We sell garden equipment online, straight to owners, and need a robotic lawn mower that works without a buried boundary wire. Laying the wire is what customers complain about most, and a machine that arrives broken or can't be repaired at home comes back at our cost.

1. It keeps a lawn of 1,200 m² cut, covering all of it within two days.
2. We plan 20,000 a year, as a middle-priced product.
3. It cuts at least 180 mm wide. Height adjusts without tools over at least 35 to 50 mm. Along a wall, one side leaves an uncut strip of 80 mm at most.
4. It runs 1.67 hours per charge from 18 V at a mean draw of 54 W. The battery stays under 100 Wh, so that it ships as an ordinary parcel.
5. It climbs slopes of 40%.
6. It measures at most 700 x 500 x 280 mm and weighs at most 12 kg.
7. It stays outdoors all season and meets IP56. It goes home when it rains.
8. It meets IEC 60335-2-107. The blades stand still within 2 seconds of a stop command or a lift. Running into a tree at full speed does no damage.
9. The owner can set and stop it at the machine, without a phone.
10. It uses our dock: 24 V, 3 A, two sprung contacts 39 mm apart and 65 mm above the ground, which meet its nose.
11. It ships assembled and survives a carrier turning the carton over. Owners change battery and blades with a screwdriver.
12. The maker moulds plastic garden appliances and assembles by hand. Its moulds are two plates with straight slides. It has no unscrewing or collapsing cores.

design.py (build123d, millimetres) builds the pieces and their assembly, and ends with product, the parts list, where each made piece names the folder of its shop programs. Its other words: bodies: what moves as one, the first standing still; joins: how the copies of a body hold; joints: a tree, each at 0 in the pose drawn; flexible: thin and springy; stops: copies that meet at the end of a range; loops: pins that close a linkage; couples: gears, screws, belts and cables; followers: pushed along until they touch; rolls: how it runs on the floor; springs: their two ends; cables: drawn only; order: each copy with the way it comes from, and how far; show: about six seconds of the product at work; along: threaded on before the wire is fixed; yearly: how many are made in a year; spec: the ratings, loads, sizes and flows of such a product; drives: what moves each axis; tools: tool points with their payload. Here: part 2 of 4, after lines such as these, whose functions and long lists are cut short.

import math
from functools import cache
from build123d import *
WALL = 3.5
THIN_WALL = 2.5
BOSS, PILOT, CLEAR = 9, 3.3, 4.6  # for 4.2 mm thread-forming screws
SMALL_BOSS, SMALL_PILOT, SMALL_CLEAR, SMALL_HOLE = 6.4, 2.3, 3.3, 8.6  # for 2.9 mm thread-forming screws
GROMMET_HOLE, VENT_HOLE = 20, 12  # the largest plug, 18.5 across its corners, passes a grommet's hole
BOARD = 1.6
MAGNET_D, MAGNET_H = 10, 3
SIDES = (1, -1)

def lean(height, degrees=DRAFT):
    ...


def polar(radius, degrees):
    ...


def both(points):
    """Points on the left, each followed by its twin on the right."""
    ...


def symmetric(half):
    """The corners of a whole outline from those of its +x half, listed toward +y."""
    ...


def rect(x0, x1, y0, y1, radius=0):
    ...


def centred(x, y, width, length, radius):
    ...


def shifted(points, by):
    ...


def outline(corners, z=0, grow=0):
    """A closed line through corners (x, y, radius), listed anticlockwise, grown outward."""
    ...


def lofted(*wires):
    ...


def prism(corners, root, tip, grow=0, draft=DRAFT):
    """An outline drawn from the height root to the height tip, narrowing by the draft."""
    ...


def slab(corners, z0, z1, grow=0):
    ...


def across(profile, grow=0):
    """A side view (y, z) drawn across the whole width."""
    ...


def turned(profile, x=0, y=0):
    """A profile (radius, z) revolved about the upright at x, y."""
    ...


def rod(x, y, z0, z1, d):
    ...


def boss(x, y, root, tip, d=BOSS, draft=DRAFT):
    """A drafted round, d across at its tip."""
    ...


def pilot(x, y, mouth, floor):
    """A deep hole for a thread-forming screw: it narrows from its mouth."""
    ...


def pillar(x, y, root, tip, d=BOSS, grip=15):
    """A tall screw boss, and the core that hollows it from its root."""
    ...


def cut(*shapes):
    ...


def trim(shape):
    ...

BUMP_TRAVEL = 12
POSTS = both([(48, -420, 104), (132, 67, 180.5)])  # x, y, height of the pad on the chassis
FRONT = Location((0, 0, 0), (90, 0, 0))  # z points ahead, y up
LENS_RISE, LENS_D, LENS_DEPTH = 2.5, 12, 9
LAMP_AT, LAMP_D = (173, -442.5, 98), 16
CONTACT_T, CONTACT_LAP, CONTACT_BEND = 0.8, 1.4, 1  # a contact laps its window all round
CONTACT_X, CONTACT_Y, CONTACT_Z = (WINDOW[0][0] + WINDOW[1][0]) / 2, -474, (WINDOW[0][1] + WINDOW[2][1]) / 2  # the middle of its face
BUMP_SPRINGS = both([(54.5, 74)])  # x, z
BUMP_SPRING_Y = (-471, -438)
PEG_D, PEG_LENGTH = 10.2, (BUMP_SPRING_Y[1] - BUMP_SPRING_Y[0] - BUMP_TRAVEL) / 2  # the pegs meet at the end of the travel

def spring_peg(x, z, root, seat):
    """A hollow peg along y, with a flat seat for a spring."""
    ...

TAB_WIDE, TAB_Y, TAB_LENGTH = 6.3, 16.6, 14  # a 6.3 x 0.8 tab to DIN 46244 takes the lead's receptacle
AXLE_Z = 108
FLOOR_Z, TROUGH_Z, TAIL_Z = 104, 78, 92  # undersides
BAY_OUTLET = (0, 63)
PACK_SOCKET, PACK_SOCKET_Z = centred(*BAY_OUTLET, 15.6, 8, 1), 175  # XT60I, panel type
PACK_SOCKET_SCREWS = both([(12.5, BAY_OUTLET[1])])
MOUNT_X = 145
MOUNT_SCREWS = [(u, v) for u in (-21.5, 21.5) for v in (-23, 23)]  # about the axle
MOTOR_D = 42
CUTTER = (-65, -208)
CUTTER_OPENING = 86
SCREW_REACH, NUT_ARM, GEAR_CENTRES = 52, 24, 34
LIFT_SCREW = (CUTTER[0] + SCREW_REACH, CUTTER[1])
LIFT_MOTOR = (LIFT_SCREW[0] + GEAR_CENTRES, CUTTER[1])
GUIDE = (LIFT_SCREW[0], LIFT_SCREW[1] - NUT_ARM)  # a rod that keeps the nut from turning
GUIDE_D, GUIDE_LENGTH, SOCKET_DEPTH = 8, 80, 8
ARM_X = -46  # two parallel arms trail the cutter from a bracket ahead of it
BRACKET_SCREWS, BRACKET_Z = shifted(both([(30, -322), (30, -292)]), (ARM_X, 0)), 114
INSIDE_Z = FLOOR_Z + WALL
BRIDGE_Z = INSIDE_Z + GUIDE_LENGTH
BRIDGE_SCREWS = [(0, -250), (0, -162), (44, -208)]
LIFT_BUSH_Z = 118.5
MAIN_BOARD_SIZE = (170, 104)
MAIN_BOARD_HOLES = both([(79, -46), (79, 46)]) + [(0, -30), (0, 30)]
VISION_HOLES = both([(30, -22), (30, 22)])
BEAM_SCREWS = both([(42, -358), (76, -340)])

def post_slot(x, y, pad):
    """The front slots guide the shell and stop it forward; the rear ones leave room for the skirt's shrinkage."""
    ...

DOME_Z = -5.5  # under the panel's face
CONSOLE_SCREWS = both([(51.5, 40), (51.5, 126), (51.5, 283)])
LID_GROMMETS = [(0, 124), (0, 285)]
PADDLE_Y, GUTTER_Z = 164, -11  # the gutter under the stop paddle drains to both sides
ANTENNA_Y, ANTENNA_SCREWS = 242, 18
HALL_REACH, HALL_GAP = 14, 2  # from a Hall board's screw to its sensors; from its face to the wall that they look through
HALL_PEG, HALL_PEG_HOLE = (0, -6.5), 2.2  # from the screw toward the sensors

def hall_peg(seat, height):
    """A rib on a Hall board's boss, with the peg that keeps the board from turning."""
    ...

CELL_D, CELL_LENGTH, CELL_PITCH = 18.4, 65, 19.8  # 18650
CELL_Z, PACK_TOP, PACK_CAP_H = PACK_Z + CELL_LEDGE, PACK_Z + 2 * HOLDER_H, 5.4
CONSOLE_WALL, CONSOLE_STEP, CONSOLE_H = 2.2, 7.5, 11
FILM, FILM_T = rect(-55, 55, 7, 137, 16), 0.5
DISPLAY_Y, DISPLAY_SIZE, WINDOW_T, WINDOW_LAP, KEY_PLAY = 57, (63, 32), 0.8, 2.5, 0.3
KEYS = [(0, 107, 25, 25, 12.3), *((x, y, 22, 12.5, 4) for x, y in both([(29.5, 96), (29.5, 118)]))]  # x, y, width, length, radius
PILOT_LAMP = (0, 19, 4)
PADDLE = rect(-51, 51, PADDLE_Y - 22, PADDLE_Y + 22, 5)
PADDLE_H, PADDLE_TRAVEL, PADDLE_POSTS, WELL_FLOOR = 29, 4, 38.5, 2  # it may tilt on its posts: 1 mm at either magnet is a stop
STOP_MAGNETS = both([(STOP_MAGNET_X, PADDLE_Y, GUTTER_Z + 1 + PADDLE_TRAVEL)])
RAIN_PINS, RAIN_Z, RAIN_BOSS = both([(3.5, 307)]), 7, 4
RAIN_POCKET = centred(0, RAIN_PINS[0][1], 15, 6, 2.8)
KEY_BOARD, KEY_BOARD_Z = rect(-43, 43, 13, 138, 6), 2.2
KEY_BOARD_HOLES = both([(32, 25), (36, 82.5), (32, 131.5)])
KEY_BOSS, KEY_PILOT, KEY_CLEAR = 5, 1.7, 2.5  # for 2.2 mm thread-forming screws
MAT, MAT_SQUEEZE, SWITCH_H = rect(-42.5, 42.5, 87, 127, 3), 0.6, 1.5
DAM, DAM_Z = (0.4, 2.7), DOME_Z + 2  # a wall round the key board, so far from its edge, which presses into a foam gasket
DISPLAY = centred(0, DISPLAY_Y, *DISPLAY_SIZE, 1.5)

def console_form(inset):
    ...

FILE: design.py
def make_console():
    ceiling = CONSOLE_H - CONSOLE_WALL
    with BuildPart() as console:
        add(console_form(0))
        cut(console_form(CONSOLE_WALL))
        add([prism(PADDLE, ceiling + 0.2, -WELL_FLOOR, 2.5), *(prism(RAIN_POCKET, RAIN_Z + 1.5, end, 2, 3) for end in (RAIN_Z - RAIN_BOSS, CONSOLE_H))])
        add(prism(KEY_BOARD, ceiling + 0.2, DAM_Z, DAM[1], 0.6) - prism(KEY_BOARD, DAM_Z, ceiling + 0.2, DAM[0], 0.6))
        add([boss(x, y, ceiling + 0.2, DOME_Z, BOSS - 0.6) for x, y in CONSOLE_SCREWS] + [boss(x, y, ceiling + 1, KEY_BOARD_Z + BOARD, KEY_BOSS) for x, y in KEY_BOARD_HOLES])
        cut(prism(PADDLE, CONSOLE_H, 0, 0.55), prism(RAIN_POCKET, CONSOLE_H, RAIN_Z, 0, 3), slab(FILM, CONSOLE_H - FILM_T, CONSOLE_H, 0.3))
        cut(slab(DISPLAY, CONSOLE_H - FILM_T - WINDOW_T, CONSOLE_H, WINDOW_LAP + 0.2), rod(*PILOT_LAMP[:2], ceiling, CONSOLE_H, PILOT_LAMP[2]))
        cut(slab(DISPLAY, ceiling, CONSOLE_H), *(slab(centred(*key), ceiling, CONSOLE_H, KEY_PLAY) for key in KEYS))
        cut(*(rod(side * PADDLE_POSTS, PADDLE_Y, -WELL_FLOOR, 0, 8.5) for side in SIDES), *(rod(x, y, -WELL_FLOOR, 0, MAGNET_D + 4.6) for x, y, _ in STOP_MAGNETS),
            *(rod(x, y, 0, RAIN_Z, 1.9) for x, y in RAIN_PINS), *(pilot(x, y, DOME_Z, DOME_Z + 12.2) for x, y in CONSOLE_SCREWS), *(rod(x, y, 0, ceiling + 0.5, KEY_PILOT) for x, y in KEY_BOARD_HOLES))
    return console.part


def make_key_film():
    with BuildPart() as film:
        openings = [outline(DISPLAY), Wire.make_circle(PILOT_LAMP[2] / 2, Plane((*PILOT_LAMP[:2], 0))), *(outline(centred(*key), 0, KEY_PLAY) for key in KEYS)]
        extrude(Face(outline(FILM), openings), FILM_T, dir=(0, 0, 1))
    return film.part


def make_display_window():
    with BuildPart() as window:
        extrude(Face(outline(DISPLAY, 0, WINDOW_LAP)), WINDOW_T, dir=(0, 0, 1))
    return window.part


def make_key_mat():
    """Its rim is squeezed between key board and console, and each key lies over a switch."""
    floor, ceiling = KEY_BOARD_Z + BOARD, CONSOLE_H - CONSOLE_WALL
    with BuildPart() as mat:
        add(prism(MAT, ceiling, floor - MAT_SQUEEZE))
        cut(prism(MAT, floor - MAT_SQUEEZE, ceiling - 1, -2))
        add([prism(centred(*key), ceiling, CONSOLE_H + 0.5, 0, 3) for key in KEYS] + [boss(x, y, ceiling - 1, floor + SWITCH_H + 0.4, 3.2, 10) for x, y, *_ in KEYS])
    return mat.part


def make_stop_paddle():
    def form(inset):
        return lofted(outline(PADDLE, PADDLE_TRAVEL - inset, -inset), outline(PADDLE, PADDLE_H - 5 - inset / 2, -0.8 - inset), outline(PADDLE, PADDLE_H - inset, -4.4 - inset / 2))
    ceiling = PADDLE_H - THIN_WALL
    with BuildPart() as paddle:
        add(form(0))
        cut(form(THIN_WALL))
        add([boss(side * PADDLE_POSTS, PADDLE_Y, ceiling + 1, -WELL_FLOOR, 7.6, 0.6) for side in SIDES] + [boss(x, y, ceiling + 1, z, MAGNET_D + 2.6) for x, y, z in STOP_MAGNETS])
        cut(*(pilot(side * PADDLE_POSTS, PADDLE_Y, -WELL_FLOOR, ceiling) for side in SIDES))
        cut(*(turned([(0, z), (5.05, z), (5.05, z + MAGNET_H), (4.5, z + MAGNET_H), (4.2, ceiling), (0, ceiling)], x, y) for x, y, z in STOP_MAGNETS))
    return paddle.part


RAIN_PIN_D, RAIN_PIN_LENGTH, RAIN_HEAD, RAIN_PIN_CHAMFER = 2, 8, (3.6, 1.2), 0.3


def make_rain_pin():
    with BuildPart() as pin:
        Cylinder(RAIN_HEAD[0] / 2, RAIN_HEAD[1], align=(Align.CENTER, Align.CENTER, Align.MIN))
        Cylinder(RAIN_PIN_D / 2, RAIN_PIN_LENGTH, align=(Align.CENTER, Align.CENTER, Align.MAX))
        chamfer(pin.edges().group_by(Axis.Z)[0] + pin.edges().group_by(Axis.Z)[-1], RAIN_PIN_CHAMFER)
    return pin.part


# ---------------------------------------------------------------- drive wheels; z points outward from a wheel's inner face
WHEEL_X, WHEEL_WIDE = 166, 46
RIM_R, TREAD_R, LUGS = 93, 99, 18  # lugs in each of two staggered rows
LUG_ROOT, LUG_TIP = 8, 4.5
SHAFT_D, HEX_AF, HEX_LENGTH, HUB_END = 12, 10, 22, 3.5
SHAFT_PLAY = 0.03  # the gear motor's shaft is 12 f7, and slides through its bearing
CAP_R, CAP_WALL, SPOKES = 89.5, 2.5, 6
CAP_BARB, BARB_R = 0.75, 60  # six lens-shaped barbs snap 0.45 under the rim's lip
PUSH_HOLES = [polar(82, 30), polar(82, 210)]  # a screwdriver pushes the cap off from behind, beside a barb
CAP_SEAT, CAP_FLOOR, CAP_FACE, CAP_WEB, CAP_CROWN = 33, 38, 45, 47.5, 50.5
PETAL = [(35, -15, 4.5), (62, -31, 12), (78, -19, 6), (97, -21), (97, 21), (78, 19, 6), (62, 31, 12), (35, 15, 4.5), (38.5, 0, 25)]
FORK = [(75, -5, 2.5), (97, -24), (97, 24), (75, 5, 2.5)]


def around(shape, count, start=0):
    return [Rot(0, 0, start + 360 * k / count) * shape for k in range(count)]


def hexagon(across_flats, z0, z1):
    return slab([polar(across_flats / math.sqrt(3), 60 * k) for k in range(6)], z0, z1)


def make_wheel_core():
    rim = [(0, 0), (RIM_R - 0.5, 0), (RIM_R, CAP_FACE), (CAP_R + 1.3, CAP_FACE), (CAP_R + 0.4, CAP_FACE - 2), (CAP_R + 0.3, 36.4), (CAP_R + CAP_BARB + 0.15, 35.2), (CAP_R + CAP_BARB + 0.15, 33.8), (CAP_R + 0.3, 32.6), (CAP_R - 0.1, WALL, WALL / 2), (0, WALL)]
    rib = prism(rect(7, RIM_R - 1.5, -1.2, 1.2), WALL - 1, CAP_SEAT, 0, 0.6) - FRONT * slab([(0, 14), (36, CAP_SEAT + 2), (0, CAP_SEAT + 2)], -5, 5)
    key = lofted(outline(rect(RIM_R - 1.5, RIM_R + 1.4, -1.5, 1.5), CAP_FACE), outline(rect(RIM_R - 1.5, RIM_R + 1, -1.1, 1.1), 8))
    with BuildPart() as core:
        revolve(Plane.XZ * Face(outline(rim)), Axis.Z)
        add(boss(0, 0, 1, HEX_LENGTH + HUB_END, 16.4, 0.6))
        add(around(rib, 2 * SPOKES, 15) + around(key, LUGS))
        cut(hexagon(HEX_AF + 0.1, 0, HEX_LENGTH), lofted(*(outline([polar(r, 60 * k) for k in range(6)], z) for r, z in ((6.4, 0), (5.7, 0.7)))))
        cut(rod(0, 0, 0, CAP_SEAT, 5.3), *(rod(x, y, 0, WALL, 7) for x, y in PUSH_HOLES))
    return core.part


def tread_blank():
    """The tread with its core's room filled."""
    middle, tip = WHEEL_WIDE / 2, AXLE_Z
    lug = [(TREAD_R - 2, -LUG_ROOT / 2 - 0.4), (tip, -LUG_TIP / 2, 0.8), (tip, LUG_TIP / 2, 0.8), (TREAD_R - 2, LUG_ROOT / 2 + 0.4)]
    ring = turned([(0, 0), (TREAD_R - 0.4, 0), (TREAD_R, middle), (TREAD_R - 0.4, WHEEL_WIDE), (RIM_R - 1.5, WHEEL_WIDE), (RIM_R - 2, CAP_FACE), (0, CAP_FACE)])
    return ring + around(prism(lug, middle, 0, 0, 0.6), LUGS, 90) + around(prism(lug, middle, WHEEL_WIDE, 0, 0.6), LUGS)


def make_wheel_tread():
    with BuildPart() as tread:
        add(tread_blank())
        cut(make_wheel_core(), rod(0, 0, 0, WHEEL_WIDE, 2 * RIM_R - 4))
    return tread.part


def cap_form(inset):
    r = CAP_R - inset
    foot = [(r + 0.15, CAP_SEAT)] if inset else [(r + 0.1, CAP_SEAT), (r + 0.2, CAP_SEAT + 1)]
    dish = turned([(0, CAP_SEAT), *foot, (r, CAP_FACE - 0.6 - inset), (r - 0.6, CAP_FACE - inset), (83, CAP_FACE - inset), (44, CAP_FLOOR - inset), (0, CAP_FLOOR - inset)])
    web = turned([(0, 34), (r - 3.7, 34), (r - 4, CAP_FACE + 0.4 - inset), (81 - inset / 2, CAP_WEB - inset), (34.5 - inset / 2, CAP_WEB - inset),
                  (29.5 - inset / 2, CAP_CROWN - inset), (0, CAP_CROWN - inset)])
    pockets = around(prism(PETAL, CAP_WEB + 1, CAP_SEAT, inset + 0.2, 8), SPOKES) + around(prism(FORK, CAP_WEB + 1, CAP_SEAT, inset + 0.2, 8), SPOKES, 30)
    return dish + (web - pockets)


def make_hub_cap():
    foot, r = CAP_SEAT, BARB_R
    barb = turned([(r - 24, foot), (r - 1.2, foot), (r, foot + 1), (r - 0.05, foot + 2), (r - 1.2, foot + 3.4), (r - 24, foot + 3.4)], CAP_R + CAP_BARB - r)
    with BuildPart() as cap:
        add([cap_form(0), *around(barb, SPOKES, 30)])
        cut(cap_form(CAP_WALL))
    return cap.part


MOUNT_PLATE, MOUNT_H, MOUNT_PLAN = 4, 15, rect(-29.5, 29.5, -31, 31, 8)
WHEEL_MOTOR_LENGTH, WHEEL_MOTOR_PILOT = 105, (22, 2)
WHEEL_MOTOR_HOLES = [polar(17.5, 90 * k) for k in range(4)]
WHEEL_BEARING, WHEEL_BEARING_Z = (12, 21, 5), 3  # 6801
LIP_SEAL, SEAL_Z, MOUNT_LEAD_IN = (12, 22, 7), WHEEL_BEARING_Z + WHEEL_BEARING[2], 0.6
O_RING, O_RING_GROOVE = (45, 2), (22.4, 25.1, 1.5)


def make_motor_mount(stock=0):
    """z points outward from the tub's seat. stock: what the mould leaves on the seats of bearing and seal."""
    (pilot, deep), bearing, seal, mouth = WHEEL_MOTOR_PILOT, WHEEL_BEARING[1] / 2, LIP_SEAL[1] / 2, MOUNT_H + MOUNT_LEAD_IN
    bore = [(0, 0), (pilot / 2 + 0.4, 0), (pilot / 2 + 0.03, 0.4), (pilot / 2 + 0.03, deep + 0.1), (9.2, deep + 0.1), (9.2, WHEEL_BEARING_Z), (bearing - stock, WHEEL_BEARING_Z),
            (bearing - stock / 2, SEAL_Z), (seal - stock, SEAL_Z), (seal - stock / 2, MOUNT_H), (seal + 0.4, mouth), (0, mouth)]
    with BuildPart() as mount:
        add(prism(MOUNT_PLAN, 0, MOUNT_H))
        cut(prism(MOUNT_PLAN, MOUNT_H, MOUNT_PLATE, -THIN_WALL))
        add([boss(0, 0, 1, mouth, 26.3)] + around(prism(rect(12, 25, -1, 1), 1, 11), 4, 45))
        cut(turned(bore), rod(0, 0, 0, O_RING_GROOVE[2], 2 * O_RING_GROOVE[1]) - rod(0, 0, 0, O_RING_GROOVE[2], 2 * O_RING_GROOVE[0]))
        cut(*(rod(u, v, 0, MOUNT_PLATE, CLEAR) for u, v in MOUNT_SCREWS), *(rod(u, v, 0, MOUNT_PLATE, 4.4) for u, v in WHEEL_MOTOR_HOLES))
    return mount.part


def make_wheel_motor():
    """The flange lies on z = 0: gearbox, motor, and the cap over the Hall sensors."""
    r, (pilot, deep) = MOTOR_D / 2, WHEEL_MOTOR_PILOT
    with BuildPart() as motor:
        add(turned([(SHAFT_D / 2 + 0.05, deep), (pilot / 2, deep), (pilot / 2, 0), (r - 0.5, 0), (r, -0.5), (r, -48), (r - 0.6, -48), (r - 0.6, -50), (r, -50), (r, -94),
                    (r - 1, -94), (r - 1.5, -WHEEL_MOTOR_LENGTH), (0, -WHEEL_MOTOR_LENGTH), (0, -10), (SHAFT_D / 2 + 0.05, -10)]))
        cut(*(rod(u, v, -8, 0, 4) for u, v in WHEEL_MOTOR_HOLES))
    return motor.part


WHEEL_SHAFT_END = WHEEL_X - MOUNT_X + HEX_LENGTH


def make_wheel_shaft():
    shoulder = WHEEL_X - MOUNT_X - 1
    with BuildPart() as shaft:
        add([rod(0, 0, -10, shoulder, SHAFT_D - SHAFT_PLAY), hexagon(HEX_AF, shoulder, WHEEL_SHAFT_END)])
        lead_in = [(7, shoulder - 3), (SHAFT_D / 2, shoulder - 2.5), (SHAFT_D / 2 - 0.7, shoulder), (7, shoulder + 2)]  # for the bearing and the seal's lip
        trim(turned([(0, -10), (7, -10), *lead_in, (7, WHEEL_SHAFT_END - 2.4), (4.6, WHEEL_SHAFT_END), (0, WHEEL_SHAFT_END)]))
        cut(rod(0, 0, WHEEL_SHAFT_END - 15, WHEEL_SHAFT_END, 5))
    return shaft.part


# ---------------------------------------------------------------- casters
CASTERS = both([(111, -390)])
CASTER_R, CASTER_WIDE, TRAIL, CASTER_DROP = 42, 42, 20, 12  # a drop of 10 reads as lift-off, a hollow in the lawn does not
LEG_D, LEG_BEND, LEG_OFFSET, LEG_KNEE, AXLE_END = 8, 12, 36, 88, 27.5
STEM_PIN_D, STEM_PIN_Z, STEM_TAP = 3, 102.9, 12  # the pin lies parallel to the axle, where a step bends the stem least
TOWER = (107, 135)
STEM_TOP = TOWER[1] + 1 + CASTER_DROP
BUSH = (8, 10, 10, 15)  # bore, seat, length, flange
CASTER_WASHER = (8.4, 24, 2)
BEAM_PLAN = symmetric([(64, -437, 1.2), (64, -412, 6), (129, -412, 16), (129, -366, 12), (88, -331, 8)])
BEAM_Z, BEAM_RIM = FLOOR_Z - WALL, 94
APRON_Z, APRON_GUSSETS = 62, (-61, -28, 0, 28, 61)
BEAM_RIBS = ([rect(-w, w, y - 1, y + 1) for w, y in ((63, -396), (127.5, -372), (106, -349))]
             + [rect(x - 1, x + 1, y0, y1) for x, y0, y1 in [(x, -435, -332.5) for x in APRON_GUSSETS] + both([(76, -410.5, -349), (92, -410.5, -336.5)])])
NOSE_STOP = (77, CONTACT_Y + CONTACT_T + THIN_WALL + BUMP_TRAVEL + 0.5)  # z, y: a peg that backs the middle of the bumper through its contact carrier
CASTER_BOARDS, CASTER_BOARD_Z = both([(CASTERS[0][0] - HALL_REACH - 10.5, CASTERS[0][1])]), STEM_TOP - 3.7
LEG_PATH = [(AXLE_END, TRAIL, CASTER_R), (-LEG_OFFSET, TRAIL, CASTER_R), (-LEG_OFFSET, 0, LEG_KNEE), (0, 0, LEG_KNEE), (0, 0, STEM_TOP)]


@cache
def beam_blank(cored=0):
    """cored: the towers' bores as moulded, before they are reamed for the bushes."""
    front = BEAM_PLAN[0][1]
    posts = [pillar(x, y, FLOOR_Z - 1, CASTER_BOARD_Z, SMALL_BOSS, 10) for x, y in CASTER_BOARDS]
    apron = lofted(outline(rect(-63, 63, front + 0.4, front + 3.8), BEAM_Z + 1), outline(rect(-62.3, 62.3, front + 0.9, front + 3.3), APRON_Z))
    gusset = lofted(outline(rect(-1.3, 1.3, front + 2, front + 7.5), BEAM_Z + 1), outline(rect(-0.8, 0.8, front + 2, front + 4.8), APRON_Z + 2))
    with BuildPart() as beam:
        add(prism(BEAM_PLAN, FLOOR_Z, BEAM_RIM))
        cut(prism(BEAM_PLAN, BEAM_RIM, BEAM_Z, -THIN_WALL))
        add([prism(rib, BEAM_Z + 1, BEAM_RIM + 0.5) for rib in BEAM_RIBS] + [apron] + [Pos(x, 0) * gusset for x in APRON_GUSSETS])
        for x, y in CASTERS:
            add([boss(x, y, FLOOR_Z - 1, TOWER[0] + WALL, 28, 3), boss(x, y, TOWER[0], TOWER[1], 15.4, 0.6)])
            add([Pos(x, y) * rib for rib in around(lofted(outline(rect(6, 13.8, -1.1, 1.1), TOWER[0] + 1), outline(rect(6, 9, -0.8, 0.8), TOWER[1] - 3)), 4, 45)])
            cut(boss(x, y, BEAM_Z - 1, TOWER[0], 22, 3), boss(x, y, *TOWER, cored, 0.7) if cored else rod(x, y, *TOWER, BUSH[1]))
        add([body for body, _ in posts] + [hall_peg(seat, CASTER_BOARD_Z - FLOOR_Z + 1) for seat in HALL_SEATS[:2]])
        cut(*(core for _, core in posts), *(rod(x, y, CASTER_BOARD_Z - 9, CASTER_BOARD_Z, SMALL_PILOT) for x, y in CASTER_BOARDS))
        cut(*(post_slot(*post) for post in POSTS if post[1] < 0), *(rod(x, y, BEAM_Z, FLOOR_Z, CLEAR) for x, y in BEAM_SCREWS))
    return beam.part


def make_caster_beam(cored=0):
    with BuildPart() as beam:
        add(beam_blank(cored))
        add([spring_peg(x, z, BEAM_PLAN[0][1] + 1.5, BUMP_SPRING_Y[1]) for x, z in BUMP_SPRINGS] + [spring_peg(0, NOSE_STOP[0], BEAM_PLAN[0][1] + 1.5, NOSE_STOP[1] + PEG_LENGTH)])
    return beam.part


def make_caster_leg():
    """The stem stands on the z axis, at its height over the floor."""
    with BuildPart() as leg:
        with BuildLine() as path:
            points = [Vector(p) for p in LEG_PATH]
            last = points[0]
            for before, corner, after in zip(points, points[1:], points[2:]):
                start, end = (corner + (p - corner).normalized() * LEG_BEND for p in (before, after))
                Line(last, start)
                TangentArc(start, end, tangent=corner - before)
                last = end
            Line(last, points[-1])
        with BuildSketch(Plane(LEG_PATH[0], z_dir=(-1, 0, 0))):
            Circle(LEG_D / 2)
        sweep(path=path.line)
        chamfer([face.edge() for face in leg.faces().filter_by(GeomType.PLANE)], 0.5)
        cut(rod(0, 0, STEM_TOP - STEM_TAP, STEM_TOP, 4), rod(0, 0, STEM_TOP - STEM_TAP - 2.5, STEM_TOP, 3.3), Pos(0, 0, STEM_PIN_Z) * Rot(0, 90, 0) * rod(0, 0, -LEG_D, LEG_D, STEM_PIN_D))
    return leg.part


def make_caster_half():
    """The seam lies on z = 0; the ribs reach into the other half and centre it."""
    half, bore = CASTER_WIDE / 2, LEG_D / 2 + 0.15
    section = [(bore + 0.25, 0), (6.6, 0), (6.9, half - THIN_WALL), (CASTER_R - 0.4 - THIN_WALL, half - THIN_WALL, 2.5), (CASTER_R - THIN_WALL, 0), (CASTER_R, 0),
               (CASTER_R - 0.4, half, 5), (bore, half)]
    with BuildPart() as wheel:
        revolve(Plane.XZ * Face(outline(section)), Axis.Z)
        add(around(prism(rect(6, CASTER_R - 2, -0.9, 0.9), half - 2, 0, 0, 0.6) & turned([(0, 0), (CASTER_R - 1.5, 0), (CASTER_R - 1.5, half - 4.5), (CASTER_R - 4, half), (0, half)]), 5, 18))
        add(around(prism(rect(30, CASTER_R - THIN_WALL - 0.05, -0.65, 0.65), 0.5, -2.5, 0, 3), 5, 18))
        cut(Rot(0, 0, 54) * slab(rect(21, 29, -1.6, 1.6, 1.5), half - 4, half))
    return wheel.part


# ---------------------------------------------------------------- cutter, at its top setting; z is the height over the floor
LIFT_TRAVEL, FLOAT = 30, 6
BLADE_Z = 60
CUP_Z, CUP_R, CUP_DECK = 81, 36, 167
ARM_LENGTH, ARM_WIDE, ARM_HIGH, ARM_PIN, ARM_BORE = 80, 36, 13, 6, 6.1
ARM_RISE = (LIFT_TRAVEL - FLOAT) / 2  # the arms lie level in the middle of the whole stroke
ARM_ANGLE = math.degrees(math.asin(ARM_RISE / ARM_LENGTH))
CUP_PIVOTS = [(CUTTER[1] - 47, z) for z in (150, 185)]  # y, z
BRACKET_PIVOTS = [(y - polar(ARM_LENGTH, ARM_ANGLE)[0], z - ARM_RISE) for y, z in CUP_PIVOTS]
CHEEK = (ARM_WIDE / 2 + 0.1, ARM_WIDE / 2 + 4.6)  # inner and outer face at the root, from the arms' middle
CHEEK_KNEE, CHEEK_END, CHEEK_CRANK = -28, -8, 7.5  # the lower cheeks run on into the cup's wall: y from the disc's axis, and how far they turn in
CUP_RIB_GAP = 2  # a rib inside the cup backs the wall behind the middle cheek, and stays so far off the motor
SHOE_BORE, SHOE_NECK, SHOE_D, SHOE_FLANGE, SHOE_PLAY = 8.5, 11, 19, 1.5, 0.2  # a shoe in the fork of the cup's ear rests on the lift nut
FORK_WIDE = SHOE_NECK + 3  # the arms' arc moves the cup 1.2 to and fro

HEIGHT_MAGNET = (31, 36)  # from the disc's axis
CUTTER_MOTOR_D, CUTTER_MOTOR_LENGTH, CUTTER_MOTOR_PILOT, CUTTER_JOURNAL, CUTTER_SHAFT = 52, 62, 22, 10, 8
CUP_RING, CUP_RING_GROOVE = (47, 1.5), (23.4, 25.5, 1.15)  # round the motor's screws
CUTTER_MOTOR_Z = CUP_Z + WALL
CUTTER_MOTOR_HOLES = [polar(18, 45 + 90 * k) for k in range(4)]
LIMITER = (4.2, 6, 2 * WALL)  # steel sleeves through guard and cup take the preload of these screws
SHAFT_FLAT, HUB_PLAY = 7, 0.04  # thickness over the flat, play in the hub's bore
HUB_Z, HUB_FLANGE, HUB_NECK, HUB_SPIGOT = (63, 66, 72, 76), 40, 22, 16
HUB_HOLES = [polar(15.5, 30 + 120 * k) for k in range(3)]
DISC_R, BLADE_PIVOT, DISC_BOSS_Z = 84, 74, (61, 71)
BLADE, BLADE_T, BLADE_HOLE, BLADE_BEVEL = rect(-9, 26, -9, 9, 1), 0.6, 5.8, 15
BLADE_PLACES = [Rot(0, 0, 90 + 120 * k) * Pos(BLADE_PIVOT, 0) for k in range(3)]
GUARD_R, GUARD_SLOTS, GUARD_Z, GUARD_RIM = 112, 24, CUP_Z - 1, 55
INSERT_HOLE = 5.6  # for an M4 heat-set insert, 6.3 over its knurl
FOLDS, FOLD_R, BELLOWS_WALL, BEAD_SQUEEZE = 3, (44, 64), 0.9, 0.4  # in EPDM of 50 Shore A the whole stroke takes under 2 N, and the cutter weighs 10 N
BEAD_BORE, BEAD_TOP = CUTTER_OPENING - 4, INSIDE_Z + 2
RING_SQUEEZE, RING_WALL, RING_FLANGE, RING_LEAD_IN = 0.2, 1.5, (88, 1.2), (0.7, 1.5)  # flange: across, thick; lead-in: inward, long


def cross_holes(pivots, d):
    """Holes along x at (y, z)."""
    return [Plane.YZ * rod(y, z, -150, 150, d) for y, z in pivots]


def make_cutter_cup(drilled=True):
    top, (mx, my), middle = CUP_R + lean(CUP_DECK - CUP_Z), HEIGHT_MAGNET, ARM_X - CUTTER[0]
    pivots = shifted(CUP_PIVOTS, (-CUTTER[1], 0))
    ear = [(25, -22), (SCREW_REACH + 7, -14, 3), (SCREW_REACH + 7, 14, 3), (mx + 9, my + 10, 7), (20, my + 10), (14, my - 6)]
    shelf = rect(middle - CHEEK[1] - 1, middle + CHEEK[1] + 1, pivots[0][0] - 9.5, -10, 2)
    (y, low), (_, high) = pivots
    spans, cheeks = [sorted(middle + side * x for x in CHEEK) for side in SIDES], []
    for (x0, x1), back in zip(spans, (CHEEK_KNEE, -36.5)):
        web = [(x1, CHEEK_KNEE), (x1 - CHEEK_CRANK, CHEEK_END), (x0 - CHEEK_CRANK, CHEEK_END), (x0, CHEEK_KNEE)]
        cheeks += [lofted(outline(rect(x0, x1, y - 8, back), CUP_DECK - 1), outline(rect(x0, x1, y - 7, y + 7), high + 7, -0.3)),
                   lofted(outline([(x0, y - 8), (x1, y - 8), *web], CUP_DECK - 1), outline([(x0, y - 7), (x1, y - 7), *web], low - 7, -0.3))]
    rib_x = sum(spans[1]) / 2
    rib = rect(rib_x - WALL / 2, rib_x + WALL / 2, 0.2 - CUP_R, -CUTTER_MOTOR_D / 2 - CUP_RIB_GAP)
    inner, outer, deep = CUP_RING_GROOVE
    with BuildPart() as cup:
        add([boss(0, 0, CUP_DECK, CUP_Z, 2 * CUP_R), rod(0, 0, CUP_DECK - WALL, CUP_DECK, 2 * top + 6)] + [slab(plan, CUP_DECK - WALL, CUP_DECK) for plan in (ear, shelf)])
        add([*cheeks, boss(mx, my, CUP_DECK - 1, CUP_DECK + 1.5, MAGNET_D + 3.4)])
        cut(boss(0, 0, CUP_DECK, CUTTER_MOTOR_Z, 2 * (CUP_R - THIN_WALL)), rod(0, 0, CUP_Z, CUTTER_MOTOR_Z, CUTTER_MOTOR_PILOT + 0.1))
        add(prism(rib, CUTTER_MOTOR_Z, CUP_DECK, 0, 0.55))
        cut(slab(rect(SCREW_REACH - SHOE_NECK / 2 - SHOE_PLAY, SCREW_REACH + 20, -FORK_WIDE / 2, FORK_WIDE / 2, 4), CUP_DECK - WALL, CUP_DECK), Pos(0, 0, CUTTER_MOTOR_Z) * (rod(0, 0, -deep, 0, 2 * outer) - rod(0, 0, -deep, 0, 2 * inner)))
        cut(*(rod(x, y, CUP_Z, CUTTER_MOTOR_Z, LIMITER[1] + 0.1) for x, y in CUTTER_MOTOR_HOLES), rod(mx, my, CUP_DECK + 1.5 - MAGNET_H, CUP_DECK + 1.5, MAGNET_D + 0.1))
        if drilled:
            cut(*cross_holes(pivots, ARM_PIN))
    return cup.part


def make_cutter_arm(drilled=True):
    """A ribbed tray, open below; the bracket's pin lies on the x axis."""
    half, high = ARM_WIDE / 2, ARM_HIGH / 2
    plan, bay = rect(-half, half, -high, ARM_LENGTH + high, 1.5), (ARM_LENGTH - 14) / 2
    run, slant = math.hypot(ARM_WIDE - 5, bay), math.degrees(math.atan2(bay, ARM_WIDE - 5))
    with BuildPart() as arm:
        add(prism(plan, high, -high))
        cut(prism(plan, -high, high - THIN_WALL, -WALL))
        add([prism(centred(0, 7 + k * bay, ARM_WIDE - 3, 2, 0), high - 1, 1 - high) for k in range(3)])
        add([Pos(0, 7 + k * bay) * Rot(0, 0, side * slant) * prism(centred(0, 0, run, 2, 0), high - 1, 1.5 - high) for k in (0.5, 1.5) for side in SIDES])
        if drilled:
            cut(*cross_holes([(0, 0), (ARM_LENGTH, 0)], ARM_BORE))
    return arm.part


def make_arm_bracket(drilled=True):
    """Two cheeks and a front wall on a foot; x = 0 is the arms' middle."""
    (inner, outer), (y, z), root = CHEEK, BRACKET_PIVOTS[1], BRACKET_Z + WALL
    screws = shifted(BRACKET_SCREWS, (-ARM_X, 0))
    (wide, front), back = screws[0], screws[-1][1]
    foot = symmetric([(outer + 1, y - 14.5, 2), (outer + 1, front - 7, 2), (wide + 6.5, front - 7, 5), (wide + 6.5, back + 6.5, 5)])
    walls = [symmetric([(outer - draft, y - 13 + draft), (outer - draft, end), (inner + draft, end), (inner + draft, y - 9.2 - draft)]) for draft, end in ((0, back + 4), (0.65, y + 8))]
    with BuildPart() as bracket:
        extrude(Face(outline(foot, BRACKET_Z)), WALL, dir=(0, 0, 1))
        add(lofted(outline(walls[0], root), outline(walls[1], z + 7)))
        cut(*(rod(*screw, BRACKET_Z, root, CLEAR) for screw in screws))
        if drilled:
            cut(*cross_holes(BRACKET_PIVOTS, ARM_PIN))
    return bracket.part


def make_cutter_motor():
    """Its face lies on z = 0, the shaft points down."""
    r = CUTTER_MOTOR_D / 2
    with BuildPart() as motor:
        add(turned([(CUTTER_JOURNAL / 2 + 0.05, -WALL), (CUTTER_MOTOR_PILOT / 2, -WALL), (CUTTER_MOTOR_PILOT / 2, 0), (r - 0.5, 0), (r, 0.5), (r, 9), (r - 0.7, 9), (r - 0.7, 50), (r, 50),
                    (r, CUTTER_MOTOR_LENGTH - 2), (r - 2, CUTTER_MOTOR_LENGTH), (0, CUTTER_MOTOR_LENGTH), (0, 10), (CUTTER_JOURNAL / 2 + 0.05, 10)]))
        cut(*(rod(x, y, 0, 9, 4) for x, y in CUTTER_MOTOR_HOLES))
    return motor.part


def flat_cut(d, over_flat, z0, z1):
    """A round with one flat, toward +x."""
    return rod(0, 0, z0, z1, d) - slab(rect(over_flat - d / 2, d, -d, d), z0, z1)


def make_cutter_shaft():
    end = HUB_Z[0] + 0.5
    with BuildPart() as shaft:
        add([rod(0, 0, HUB_Z[3], CUTTER_MOTOR_Z + 10, CUTTER_JOURNAL), flat_cut(CUTTER_SHAFT, SHAFT_FLAT, end, HUB_Z[3])])
        cut(rod(0, 0, end, end + 11, 4))
    return shaft.part


def make_cutter_hub():
    foot, seat, back, top = HUB_Z
    with BuildPart() as hub:
        with BuildSketch(Plane.XZ):
            Polygon((0, foot), (HUB_SPIGOT / 2 - 0.5, foot), (HUB_SPIGOT / 2, foot + 0.5), (HUB_SPIGOT / 2, seat), (HUB_FLANGE / 2, seat), (HUB_FLANGE / 2, back), (HUB_NECK / 2, back),
                    (HUB_NECK / 2, top - 0.5), (HUB_NECK / 2 - 0.5, top), (0, top), align=None)
        revolve(axis=Axis.Z)
        cut(flat_cut(CUTTER_SHAFT + HUB_PLAY, SHAFT_FLAT + HUB_PLAY, foot, top), *(rod(x, y, seat, back, 4) for x, y in HUB_HOLES))
    return hub.part


def make_blade_disc():
    foot, seat = HUB_Z[:2]
    with BuildPart() as disc:
        add(turned([(HUB_SPIGOT / 2 + 0.05, foot), (DISC_R - 1.5, foot), (DISC_R, foot + 1.5), (DISC_R - 0.1, seat + 3), (DISC_R - 2.3, seat + 3), (DISC_R - 2.4, seat), (HUB_SPIGOT / 2 + 0.05, seat)]))
        add([place * boss(0, 0, foot + 1, end, 11.5) for place in BLADE_PLACES for end in DISC_BOSS_Z] + around(prism(rect(23, DISC_R - 2, -0.9, 0.9), seat - 1, seat + 2.8), 6))
        add(around(prism(rect(23, BLADE_PIVOT - 4, -0.9, 0.9), seat - 1, seat + 2.8), 3, 90))
        cut(*(place * rod(0, 0, *DISC_BOSS_Z, INSERT_HOLE) for place in BLADE_PLACES), *(rod(x, y, foot, seat, 4.4) for x, y in HUB_HOLES))
    return disc.part


def make_blade():
    """The pivot is the origin; both long edges are ground."""
    edge, bevel = BLADE[2][1], BLADE_T / math.tan(math.radians(BLADE_BEVEL))
    with BuildPart() as blade:
        with BuildSketch():
            add(Face(outline(BLADE)))
            Circle(BLADE_HOLE / 2, mode=Mode.SUBTRACT)
        extrude(amount=BLADE_T)
        trim(across([(-edge, 0), (edge, 0), (edge - bevel, BLADE_T), (bevel - edge, BLADE_T)]))
    return blade.part


def make_blade_screw():
    """The shoulder bears on z = 0, the thread points to -z."""
    with BuildPart() as screw:
        add(turned([(0, -6), (2, -6), (2, 0), (2.75, 0), (2.75, 1), (5, 1), (5, 2), (3, 3.2), (0, 3.4)]))
        cut(slab(rect(-2.2, 2.2, -0.5, 0.5), 1.8, 4), slab(rect(-0.5, 0.5, -2.2, 2.2), 1.8, 4))
    return screw.part


def make_cutter_guard():
    r, top = GUARD_R, GUARD_Z
    section = [(12.5, CUP_Z - WALL), (23.5, CUP_Z - WALL), (24.5, top - WALL), (72, top - WALL), (r - 5.8, 67.2), (r - THIN_WALL, GUARD_RIM), (r, GUARD_RIM), (r - 3.4, 69.6), (72.4, top), (27.4, top), (27.3, CUP_Z), (12.5, CUP_Z)]
    slot = lofted(outline(rect(r - 9, r + 3, -5.6, 5.6), GUARD_RIM), outline(rect(r - 9, r + 3, -5, 5), 64))
    with BuildPart() as guard:
        add(turned(section))
        cut(*around(slot, GUARD_SLOTS), *(rod(x, y, top - WALL, CUP_Z, LIMITER[1] + 0.1) for x, y in CUTTER_MOTOR_HOLES))
    return guard.part


def bellows_side(inset):
    """The folds' outline from the guard up to the tub, outside or inset by the wall. Roots and crests are as thin as the flanks."""
    low, high, slope = GUARD_Z + 1.2, FLOOR_Z - 1.2, 1.3
    pitch, points = (high - low) / FOLDS, []
    for k in range(FOLDS):
        middle, crest = low + (k + 0.5) * pitch, (pitch - 1.2) / 2 - slope
        points += [(FOLD_R[at_crest] - inset, middle + side * (crest + slope * (1 - at_crest) - inset)) for side, at_crest in ((-1, 0), (-1, 1), (1, 1), (1, 0))]
    return points


def make_bellows():
    """Its lip is clamped between guard and cup; its bead buttons into the tub's floor, where a ring clamps it."""
    hole = CUTTER_OPENING / 2
    neck, lip = FOLD_R[0] - BELLOWS_WALL, CUP_Z + 0.3
    bead = [(FOLD_R[0], FLOOR_Z - 1), (hole + 4, FLOOR_Z - 1), (hole + 4, FLOOR_Z), (hole + BEAD_SQUEEZE, FLOOR_Z), (hole + BEAD_SQUEEZE, INSIDE_Z), (hole + 2.5, INSIDE_Z),
            (hole + 1, BEAD_TOP), (BEAD_BORE / 2, BEAD_TOP), (BEAD_BORE / 2, FLOOR_Z - 1), (neck, FLOOR_Z - 1.6)]
    with BuildPart() as bellows:
        add(turned([(27.6, GUARD_Z), (FOLD_R[0], GUARD_Z), *bellows_side(0), *bead, *bellows_side(BELLOWS_WALL)[::-1], (neck, lip), (27.6, lip)]))
    return bellows.part


def make_bellows_ring():
    """Pushed into the bellows from inside the tub, it squeezes the bead against the edge of the opening."""
    (flange, thick), (inset, length) = RING_FLANGE, RING_LEAD_IN
    seat, foot, top = BEAD_BORE / 2 + RING_SQUEEZE, FLOOR_Z - length, BEAD_TOP + thick
    bore = seat - RING_WALL
    with BuildPart() as ring:
        with BuildSketch(Plane.XZ):
            Polygon((bore, foot), (seat - inset, foot), (seat, FLOOR_Z), (seat + lean(BEAD_TOP - FLOOR_Z, 0.6), BEAD_TOP), (flange / 2 - lean(thick), BEAD_TOP), (flange / 2, top),
                    (bore + lean(top - foot, 0.6), top), align=None)
        revolve(axis=Axis.Z)
    return ring.part


# ---------------------------------------------------------------- lift
LIFT_BUSH = (6, 8, 6, 12)  # bore, seat, length, flange
LIFT_THREAD, LIFT_PITCH, JOURNAL, GEAR_SEAT, CENTRE_HOLE = 8, 1.25, 5.95, 5, 1.8
THREAD_Z = (LIFT_BUSH_Z + 1, BRIDGE_Z - 1.8)  # the screw stands on its lower bush, with 0.8 of end play
GEAR_Z, GEAR_WIDE, GEAR_MODULE, GEAR_TEETH, BACKLASH = BRIDGE_Z + 5.5, 5, 1, (17, 51), 0.1
SCREW_ENDS = (LIFT_BUSH_Z - 5, GEAR_Z + GEAR_WIDE + 0.5)
BRIDGE_TOP = BRIDGE_Z + 3
NUT_LENGTH, NUT_EYE, NUT_TAP_DRILL = 12.5, 9.5, 6.8
NUT_Z = CUP_DECK - WALL - SHOE_FLANGE - NUT_LENGTH
BRIDGE_PLAN = [(-23, -238, 6), (-6, -260, 8), (5, -260, 8), (53, -220, 8), (53, -196, 8), (6, -152, 8), (-33, -152, 6), (-33, -186, 6), (-23, -202, 6)]
FLOAT_STOP = rect(-21, -9, -195, -192.4, 1)  # a rib that the cup's ear meets
GUIDE_PLAY = 1.5  # over the rod, which may be 0.75 longer
HEIGHT_BOARD_AT = (CUTTER[0] + HEIGHT_MAGNET[0] + HALL_REACH, CUTTER[1] + HEIGHT_MAGNET[1], CUP_DECK + FLOAT + 7.5)
LIFT_MOTOR_D, LIFT_MOTOR_LENGTH, ENCODER_LENGTH, LIFT_MOTOR_BOSS, LIFT_SHAFT = 22, 50, 10, 12, (4, 3.5)
LIFT_MOTOR_HOLES = [polar(8.5, 45 + 90 * k) for k in range(4)]


def make_lift_bridge():
    top, stop, socket = BRIDGE_TOP, HEIGHT_BOARD_AT[2], GUIDE_D / 2 + 0.03
    with BuildPart() as bridge:
        add(prism(BRIDGE_PLAN, top, BRIDGE_Z - 4))
        cut(prism(BRIDGE_PLAN, BRIDGE_Z - 4, BRIDGE_Z, -2))
        add([boss(*GUIDE, top - 1, end, GUIDE_D + 5) for end in (stop, top + 1)] + [boss(*LIFT_SCREW, top - 1, GEAR_Z - 1, 13), prism(FLOAT_STOP, top - 1, CUP_DECK + FLOAT)])
        add([boss(*HEIGHT_BOARD_AT[:2], top - 1, stop, SMALL_BOSS), hall_peg(HALL_SEATS[2], top - 1 - stop)])
        cut(turned([(0, stop), (socket + 0.6, stop), (socket, stop + 0.6), (socket, BRIDGE_Z + GUIDE_PLAY), (0, BRIDGE_Z + GUIDE_PLAY)], *GUIDE))
        cut(rod(*LIFT_SCREW, BRIDGE_Z, GEAR_Z, LIFT_BUSH[1]), rod(*LIFT_MOTOR, BRIDGE_Z, top, LIFT_MOTOR_BOSS + 0.1), rod(*HEIGHT_BOARD_AT[:2], stop, stop + SMALL_HOLE, SMALL_PILOT))
        cut(*(rod(x, y, BRIDGE_Z, top, 2.8) for x, y in shifted(LIFT_MOTOR_HOLES, LIFT_MOTOR)), *(rod(x, y, BRIDGE_Z, top, CLEAR) for x, y in BRIDGE_SCREWS))
    return bridge.part


def lift_screw_profile():
    """Radius and height, from the gear's end down."""
    (foot, head), (low, high) = SCREW_ENDS, THREAD_Z
    seat, journal, thread = GEAR_SEAT / 2, JOURNAL / 2, LIFT_THREAD / 2
    return [(seat - 0.4, head), (seat, head - 0.4), (seat, GEAR_Z), (journal, GEAR_Z), (journal, high), (thread - 0.4, high), (thread, high - 0.4),
            (thread, low + 0.4), (thread - 0.4, low), (journal, low), (journal, foot + 0.4), (journal - 0.4, foot)]


def make_lift_screw():
    with BuildPart() as screw:
        with BuildSketch(Plane.XZ):
            Polygon((0, SCREW_ENDS[1] - CENTRE_HOLE), (lean(CENTRE_HOLE, 30), SCREW_ENDS[1]), *lift_screw_profile(), (0, SCREW_ENDS[0]), align=None)
        revolve(axis=Axis.Z)
    return screw.part


def make_lift_nut(cored=0):
    """Its top, on which the shoe rests, is z = 0; the eye runs on the guide rod. cored: its bore as moulded."""
    with BuildPart() as nut:
        add([boss(0, 0, 0, -NUT_LENGTH, 13.2, 0.7), boss(0, -NUT_ARM, 0, -NUT_EYE, 13, 0.6), prism(rect(-1.4, 1.4, -NUT_ARM + 5, -5), 0, -8.5, 0, 0.6)])
        cut(boss(0, 0, 0, -NUT_LENGTH, cored) if cored else rod(0, 0, -NUT_LENGTH, 0, LIFT_THREAD), boss(0, -NUT_ARM, 0, -NUT_LENGTH, GUIDE_D + 0.3, 0.7))
    return nut.part


def make_lift_shoe():
    """A spool that slides on the screw. It takes the fork's rubbing, and keeps the glass-filled ear off the thread when the cutter rides up."""
    bore, neck, rim, waist = SHOE_BORE / 2, SHOE_NECK / 2, SHOE_D / 2, SHOE_FLANGE + WALL + SHOE_PLAY
    top, draft = waist + SHOE_FLANGE, lean(rim - neck)
    with BuildPart() as shoe:
        with BuildSketch(Plane.XZ):
            Polygon((bore, 0), (neck, 0), (rim, draft), (rim, SHOE_FLANGE - draft), (neck + 1, SHOE_FLANGE), (neck, SHOE_FLANGE), (neck, waist), (rim, waist + draft), (rim, top - draft), (neck, top),
                    (bore, top), align=None)
        revolve(axis=Axis.Z)
    return shoe.part


def gear_outline(teeth):
    """Involute teeth, 20 degrees; one points to +x."""
    pitch = GEAR_MODULE * teeth / 2
    base, tip, root = pitch * math.cos(math.radians(20)), pitch + GEAR_MODULE, pitch - 1.25 * GEAR_MODULE

    def half(r):
        angles = [math.acos(min(1, base / x)) for x in (pitch, r)]
        return math.degrees((math.pi * GEAR_MODULE / 2 - BACKLASH) / (2 * pitch) + sum(s * (math.tan(a) - a) for s, a in zip(SIDES, angles)))
    edges, start = [], max(base, root)
    for k in range(teeth):
        rise, fall = ([polar(r, 360 * k / teeth + side * half(r)) for r in (start, pitch, tip)] for side in (-1, 1))
        gap = [polar(root, 360 * k / teeth + half(root)), polar(root, 360 * (k + 1) / teeth - half(root))]
        chain = [fall[0], *gap, polar(start, 360 * (k + 1) / teeth - half(start))] if start > root else gap
        edges += [Edge.make_three_point_arc(*rise), Edge.make_line(rise[2], fall[2]), Edge.make_three_point_arc(*fall[::-1]), *map(Edge.make_line, chain, chain[1:])]
    return Face(Wire(edges))


def make_lift_pinion():
    with BuildPart() as pinion:
        extrude(gear_outline(GEAR_TEETH[0]), GEAR_WIDE, dir=(0, 0, 1))
        cut(flat_cut(*(size - 0.09 for size in LIFT_SHAFT), 0, GEAR_WIDE), boss(0, 0, GEAR_WIDE, 2.5, 11.4) - boss(0, 0, 2.5, GEAR_WIDE, 7.6))
    return pinion.part


def make_lift_gear():
    with BuildPart() as gear:
        extrude(gear_outline(GEAR_TEETH[1]), GEAR_WIDE, dir=(0, 0, 1))
        cut(rod(0, 0, 0, GEAR_WIDE, GEAR_SEAT - 0.08), boss(0, 0, GEAR_WIDE, 2.5, 43) - boss(0, 0, 2.5, GEAR_WIDE, 11))
    return gear.part


def make_lift_motor():
    """Its face lies on z = 0, the shaft points up: gearbox, motor, and the cap over the encoder."""
    r, bore, end = LIFT_MOTOR_D / 2, LIFT_SHAFT[0] / 2 + 0.05, -LIFT_MOTOR_LENGTH - ENCODER_LENGTH
    with BuildPart() as motor:
        add(turned([(bore, 2), (LIFT_MOTOR_BOSS / 2, 2), (LIFT_MOTOR_BOSS / 2, 0), (r, 0), (r, -17.6), (r - 0.4, -18.1), (r, -18.6), (r, -LIFT_MOTOR_LENGTH), (r - 0.5, -LIFT_MOTOR_LENGTH),
                    (r - 0.5, end), (0, end), (0, -4), (bore, -4)]))
        cut(*(rod(x, y, -4, 0, 2.5) for x, y in LIFT_MOTOR_HOLES))
    return motor.part


def make_lift_shaft():
    with BuildPart() as shaft:
        add([rod(0, 0, -4, 4, LIFT_SHAFT[0]), flat_cut(*LIFT_SHAFT, 4, 12)])
    return shaft.part


# ---------------------------------------------------------------- boards and electric units
HALL_BOARD, HALL_PADS = rect(-6, 6, -HALL_REACH - 3.5, 9.5, 1.5), 6.8  # the screw is the origin; the lead's pads lie behind it
KEY_BOARD_LEAD = LID_GROMMETS[0]
LCD_SIZE = (72, 40, 4.8)
SOCKET_SIZES = {  # length, width, height, with plug; only leads with the same pin-out share a kind
    "signal": (12.4, 5.8, 7, 9.8), "lighting": (14.9, 5.8, 7, 9.8), "sense": (7.4, 5.8, 7, 9.8),  # JST XH
    "serial": (9.9, 4.5, 6, 8), "console": (17.9, 4.5, 6, 8),  # JST PH
    "motor": (15.6, 7.4, 9.9, 17.6), "lift": (12.6, 7.4, 9.9, 17.6),  # Micro-Fit 3.0
    "power": (15.8, 8.5, 9.4, 16.5),  # JST VH
}
SOCKET_ROW = 45
POWER_PIN, POWER_PITCH = 1.7, 3.96  # JST VH
SOCKETS = {  # kind, place on the main board
    "cutter": ("motor", -64, -SOCKET_ROW), "height": ("signal", -47.5, -SOCKET_ROW), "lift": ("lift", -31, -SOCKET_ROW), "vision": ("serial", -14.5, -SOCKET_ROW),
    "right caster": ("signal", 0, -SOCKET_ROW), "left caster": ("signal", 14.5, -SOCKET_ROW), "lamps": ("lighting", 30, -SOCKET_ROW), "thermistor": ("sense", 43.5, -SOCKET_ROW),
    "dock": ("power", 62, -SOCKET_ROW), "right bump": ("signal", -67, SOCKET_ROW), "right wheel": ("motor", -50, SOCKET_ROW), "right stop": ("signal", -33, SOCKET_ROW),
    "left stop": ("signal", -18.5, SOCKET_ROW), "antenna": ("serial", -4, SOCKET_ROW), "battery": ("power", 13, SOCKET_ROW), "console": ("console", 31.5, SOCKET_ROW),
    "left wheel": ("motor", 50, SOCKET_ROW), "left bump": ("signal", 67, SOCKET_ROW),
}
VISION_SIZE = (68, 52, 18)
ANTENNA_D, ANTENNA_H = 56, 12
CAMERA_BODY, CAMERA_BARREL, LAMP_LENGTH = (20, 9), 7, 14
PROTECTION_SIZE = (44, 36, 3.2)
STUB, SEALED_PLUG = (6, 5), (8, 8)  # the sockets of camera and lamps, and their plugs: diameter, length
PLUG_NIP = 0.04  # by so much a push-on plug is tighter than what it grips
CAMERA_STUB = Pos(CAMERA_BODY[0] / 2, 0, -CAMERA_BARREL - CAMERA_BODY[1] / 2) * Rot(0, 90, 0)
LAMP_STUB = Pos(0, 0, 1 - LAMP_LENGTH) * Rot(0, 180, 0)
PACK_PLUG_Z = (PACK_TOP + BOARD, PACK_TOP + BOARD + 8, PACK_TOP + BOARD + 15.5)  # foot, shoulder, tip
PACK_SOCKET_TOP, PACK_SOCKET_EAR, PACK_PLAY = PACK_PLUG_Z[1] + 16.5, 2, 0.5


def board(corners, holes, pins=(), hole=3.2, pin=POWER_PIN):
    with BuildPart() as plate:
        extrude(Face(outline(corners)), BOARD, dir=(0, 0, 1))
        cut(*(rod(x, y, 0, BOARD, hole) for x, y in holes), *(rod(x, y, 0, BOARD, pin) for x, y in pins))
    return plate.part


MAIN_BOARD = centred(0, 0, *MAIN_BOARD_SIZE, 3)


def make_main_board():
    return board(MAIN_BOARD, MAIN_BOARD_HOLES, [(x + (k - 1.5) * POWER_PITCH, y) for kind, x, y in SOCKETS.values() if kind == "power" for k in range(4)])


def make_key_board():
    return board(KEY_BOARD, KEY_BOARD_HOLES, hole=KEY_CLEAR)


def make_hall_board():
    return board(HALL_BOARD, [(0, 0)], [HALL_PEG], pin=HALL_PEG_HOLE)


def keyed(length, width, z0, z1):
    return slab(centred(0, 0, length - 1.7, width - 1.7, 0), z0, z1) + slab(rect(1.5, 3, -width / 2, 0), z0, z1)


def make_socket(kind):
    length, width, height, _ = SOCKET_SIZES[kind]
    with BuildPart() as socket:
        add(slab(centred(0, 0, length, width, 0), 0, height))
        cut(keyed(length, width, 2, height))
    return socket.part


def make_plug(kind):
    length, width, height, top = SOCKET_SIZES[kind]
    with BuildPart() as plug:
        add([keyed(length, width, 2, height), slab(centred(0, 0, length - 0.6, width - 0.6, 0.5), height, top)])
    return plug.part


def pack_plug_nose():
    return Pos(*BAY_OUTLET) * keyed(15.6, 8, *PACK_PLUG_Z[1:])


def make_pack_plug():
    """It stands on the protection board, and enters its socket as the pack is pushed into the bay."""
    with BuildPart() as plug:
        add([slab(PACK_SOCKET, *PACK_PLUG_Z[:2]), pack_plug_nose()])
    return plug.part


def make_pack_socket():
    with BuildPart() as socket:
        add([slab(PACK_SOCKET, PACK_PLUG_Z[1] + PACK_PLAY, PACK_SOCKET_TOP), slab(centred(*BAY_OUTLET, 34, 8, 3), PACK_SOCKET_Z, PACK_SOCKET_Z + PACK_SOCKET_EAR)])
        cut(Pos(0, 0, PACK_PLAY) * pack_plug_nose(), *(rod(x, y, PACK_SOCKET_Z, PACK_SOCKET_TOP, 3.2) for x, y in PACK_SOCKET_SCREWS))
    return socket.part


def make_sealed_plug():
    with BuildPart() as plug:
        add(rod(0, 0, 0, SEALED_PLUG[1], SEALED_PLUG[0]))
        cut(rod(0, 0, 0, STUB[1], STUB[0] - PLUG_NIP))
    return plug.part


def make_display():
    length, width, height = LCD_SIZE
    with BuildPart() as display:
        add(slab(centred(0, 0, length, width, 1), 0, height))
    return display.part


def make_vision_computer():
    """A board under a finned heat spreader."""
    length, width, height = VISION_SIZE
    with BuildPart() as computer:
        add([board(centred(0, 0, length, width, 3), VISION_HOLES), slab(centred(0, 0, 46, 40, 2), BOARD, 7)])
        add([slab(rect(x - 0.7, x + 0.7, -18, 18), 7, height) for x in range(-20, 21, 5)])
        add([slab(centred(0, side * 23, 12, 5, 0), BOARD, 9) for side in SIDES])
    return computer.part


def make_antenna():
    with BuildPart() as antenna:
        add(turned([(0, 0), (ANTENNA_D / 2, 0), (ANTENNA_D / 2, ANTENNA_H - 1), (ANTENNA_D / 2 - 1, ANTENNA_H), (0, ANTENNA_H)]))
        cut(*(rod(side * ANTENNA_SCREWS, 0, 0, 7, 4) for side in SIDES))
    return antenna.part


def make_camera():
    """The barrel's face lies on z = 0, and the lens looks along z."""
    wide, deep = CAMERA_BODY
    with BuildPart() as camera:
        add([rod(0, 0, -CAMERA_BARREL, 0, LENS_D), slab(centred(0, 0, wide, wide, 2), -CAMERA_BARREL - deep, -CAMERA_BARREL), CAMERA_STUB * rod(0, 0, 0, STUB[1], STUB[0])])
        add(Pos(0, 0, -4) * Sphere(5.4, mode=Mode.PRIVATE) & rod(0, 0, 0, 2, 8))
    return camera.part


def make_lamp():
    with BuildPart() as lamp:
        add([rod(0, 0, 1 - LAMP_LENGTH, 1, LAMP_D), Pos(0, 0, -4) * Sphere(7.5, mode=Mode.PRIVATE) & rod(0, 0, 1, 5, LAMP_D), LAMP_STUB * rod(0, 0, 0, STUB[1], STUB[0])])
    return lamp.part


def make_protection_board():
    length, width, height = PROTECTION_SIZE
    with BuildPart() as unit:
        add([slab(centred(0, 0, length, width, 2), 0, BOARD)] + [slab(centred(x, y, 6, 5, 0), BOARD, height) for x, y in both([(15, -7), (15, 7)])])
    return unit.part


def make_cell():
    r = CELL_D / 2
    with BuildPart() as cell:
        add(turned([(0, 0), (r - 0.4, 0), (r, 0.5), (r, CELL_LENGTH - 1.7), (r - 0.4, CELL_LENGTH - 1.2), (3.3, CELL_LENGTH - 1.2), (3.3, CELL_LENGTH), (0, CELL_LENGTH)]))
    return cell.part


RECEPTACLE, RECEPTACLE_GRIP = (9.4, 4, 11), 8  # width, thickness, length; how far the tab enters
RAIN_SLEEVE = (4.4, 6)


def make_contact_plug():
    """A flag receptacle. The tab's tip lies on z = 0, and the lead leaves toward +x or -x."""
    wide, thick, length = RECEPTACLE
    with BuildPart() as plug:
        add(slab(centred(0, 0, wide, thick, 1), RECEPTACLE_GRIP - length, RECEPTACLE_GRIP))
        cut(slab(centred(0, 0, TAB_WIDE, CONTACT_T - PLUG_NIP, 0), -0.5, RECEPTACLE_GRIP))
    return plug.part


def make_rain_sleeve():
    with BuildPart() as sleeve:
        add(rod(0, 0, -RAIN_SLEEVE[1], 0, RAIN_SLEEVE[0]))
        cut(rod(0, 0, RAIN_BOSS - RAIN_PIN_LENGTH - 0.3, 0, RAIN_PIN_D))
    return sleeve.part


# ---------------------------------------------------------------- standard parts
def make_tube(bore, outside, length):
    """Washers, bearing rings, pins, and coil springs at their fitted length."""
    with BuildPart() as tube:
        with BuildSketch():
            Circle(outside / 2)
            if bore:
                Circle(bore / 2, mode=Mode.SUBTRACT)
        extrude(amount=length)
    return tube.part


def make_screw(d, length, head_d, head_h, point=0):
    """A pan head with a cross recess."""
    tip = [(0.4, -length), (d / 2, point - length)] if point else [(d / 2 - 0.3, -length), (d / 2, 0.3 - length)]
    with BuildPart() as screw:
        add(turned([(0, -length), *tip, (d / 2, 0), (head_d / 2, 0), (head_d / 2, head_h * 0.55), (head_d * 0.33, head_h), (0, head_h)]))
        cut(*around(slab(rect(0, d / 2, -d / 8, d / 8), head_h * 0.4, head_h), 4))
    return screw.part


def make_bush(bore, seat, length, flange):
    """The flange, 1 thick, lies on z = 0."""
    with BuildPart() as bush:
        add(turned([(bore / 2, 1), (flange / 2, 1), (flange / 2, 0), (seat / 2, 0), (seat / 2, 1.6 - length), (seat / 2 - 0.35, 1 - length), (bore / 2, 1 - length)]))
    return bush.part


def make_lip_seal():
    """Its back lies on z = 0, toward the bearing; the open side faces the wet."""
    r, outside, wide = LIP_SEAL[0] / 2, LIP_SEAL[1] / 2, LIP_SEAL[2]
    with BuildPart() as seal:
        add(turned([(r + 1.5, 0), (outside - 0.3, 0), (outside, 0.7), (outside, wide - 0.7), (outside - 0.3, wide), (outside - 1.3, wide), (outside - 1.3, 2), (r + 2.6, 2),
                    (r + 2.6, wide - 0.8), (r + 1.6, wide - 0.4), (r - SHAFT_PLAY / 2, 5), (r + 1.4, 2)]))
    return seal.part


def make_o_ring(bore, cord):
    with BuildPart() as ring:
        Torus((bore + cord) / 2, cord / 2)
    return ring.part


GROMMET_SQUEEZE, THIN_LEAD, CAMERA_LEAD, CONSOLE_LEAD = 1.1, 2.2, 2.5, 4
LOOM_HOLES, GROMMET_SLIT = [polar(3, 90 + 120 * k) for k in range(3)], 0.04


def make_grommet(bore, holes=((0, 0),)):
    """Each finished lead is laid into its own hole through a slit, which the wall then presses shut. The wall's face lies on z = 0."""
    r, foot = GROMMET_HOLE / 2 + GROMMET_SQUEEZE, -WALL - 2.5
    with BuildPart() as grommet:
        add(turned([(0, 2), (r, 2), (r + 0.9, 1), (r + 0.9, 0), (r, 0), (r, -WALL), (r + 0.2, -WALL), (r + 0.2, -WALL - 0.5), (r - 2, foot), (0, foot)]))
        cut(*(rod(x, y, foot, 2, bore) for x, y in holes))
        cut(*(Pos(x, y) * Rot(0, 0, math.degrees(math.atan2(y, x))) * slab(centred(r, 0, 2 * r, GROMMET_SLIT, 0), foot, 2) for x, y in holes))
    return grommet.part


def make_vent():
    r = VENT_HOLE / 2
    with BuildPart() as vent:
        add(turned([(0, 4), (r + 1.5, 4), (r + 2.5, 3), (r + 2.5, 0), (r, 0), (r, -WALL), (r + 0.5, -WALL), (r - 0.4, -WALL - 3), (r - 1.2, -WALL - 3), (r - 1.2, 2), (0, 2)]))
    return vent.part


def make_blade_insert():
    """As melted in: its knurl lies in the plastic."""
    with BuildPart() as insert:
        add(rod(0, 0, -8, 0, INSERT_HOLE))
        cut(rod(0, 0, -8, 0, 4))
    return insert.part


PIN_GRIP, PIN_END, E_CLIP = 2 * CHEEK[1] + 0.3, 2.5, (5, 11, 0.7)  # DIN 6799: groove, outside, thickness


def make_arm_pin():
    """The head bears on z = 0; the knurl under it is drawn as pressed in."""
    r, groove, wide, end = ARM_PIN / 2, E_CLIP[0] / 2, E_CLIP[2] + 0.04, PIN_GRIP + PIN_END
    with BuildPart() as pin:
        add(turned([(0, -1.5), (4.5, -1.5), (4.5, 0), (r + 0.04, 0), (r + 0.04, 3.5), (r, 4), (r, PIN_GRIP), (groove, PIN_GRIP), (groove, PIN_GRIP + wide), (r, PIN_GRIP + wide),
                    (r, end - 0.6), (r - 0.6, end), (0, end)]))
    return pin.part

def make_e_clip():
    """It opens toward +x."""
    groove, outside, thick = E_CLIP
    with BuildPart() as clip:
        add(make_tube(*E_CLIP))
        cut(slab([(0, -0.41 * groove), (outside, -0.41 * groove - 1), (outside, 0.41 * groove + 1), (0, 0.41 * groove)], 0, thick))
    return clip.part


CLAWS = [(LEG_D / 2 - 0.1, 0.9), (5.5, 0), (5.6, 0.4), (LEG_D / 2 - 0.1, 1.3)]  # they bite into the rod
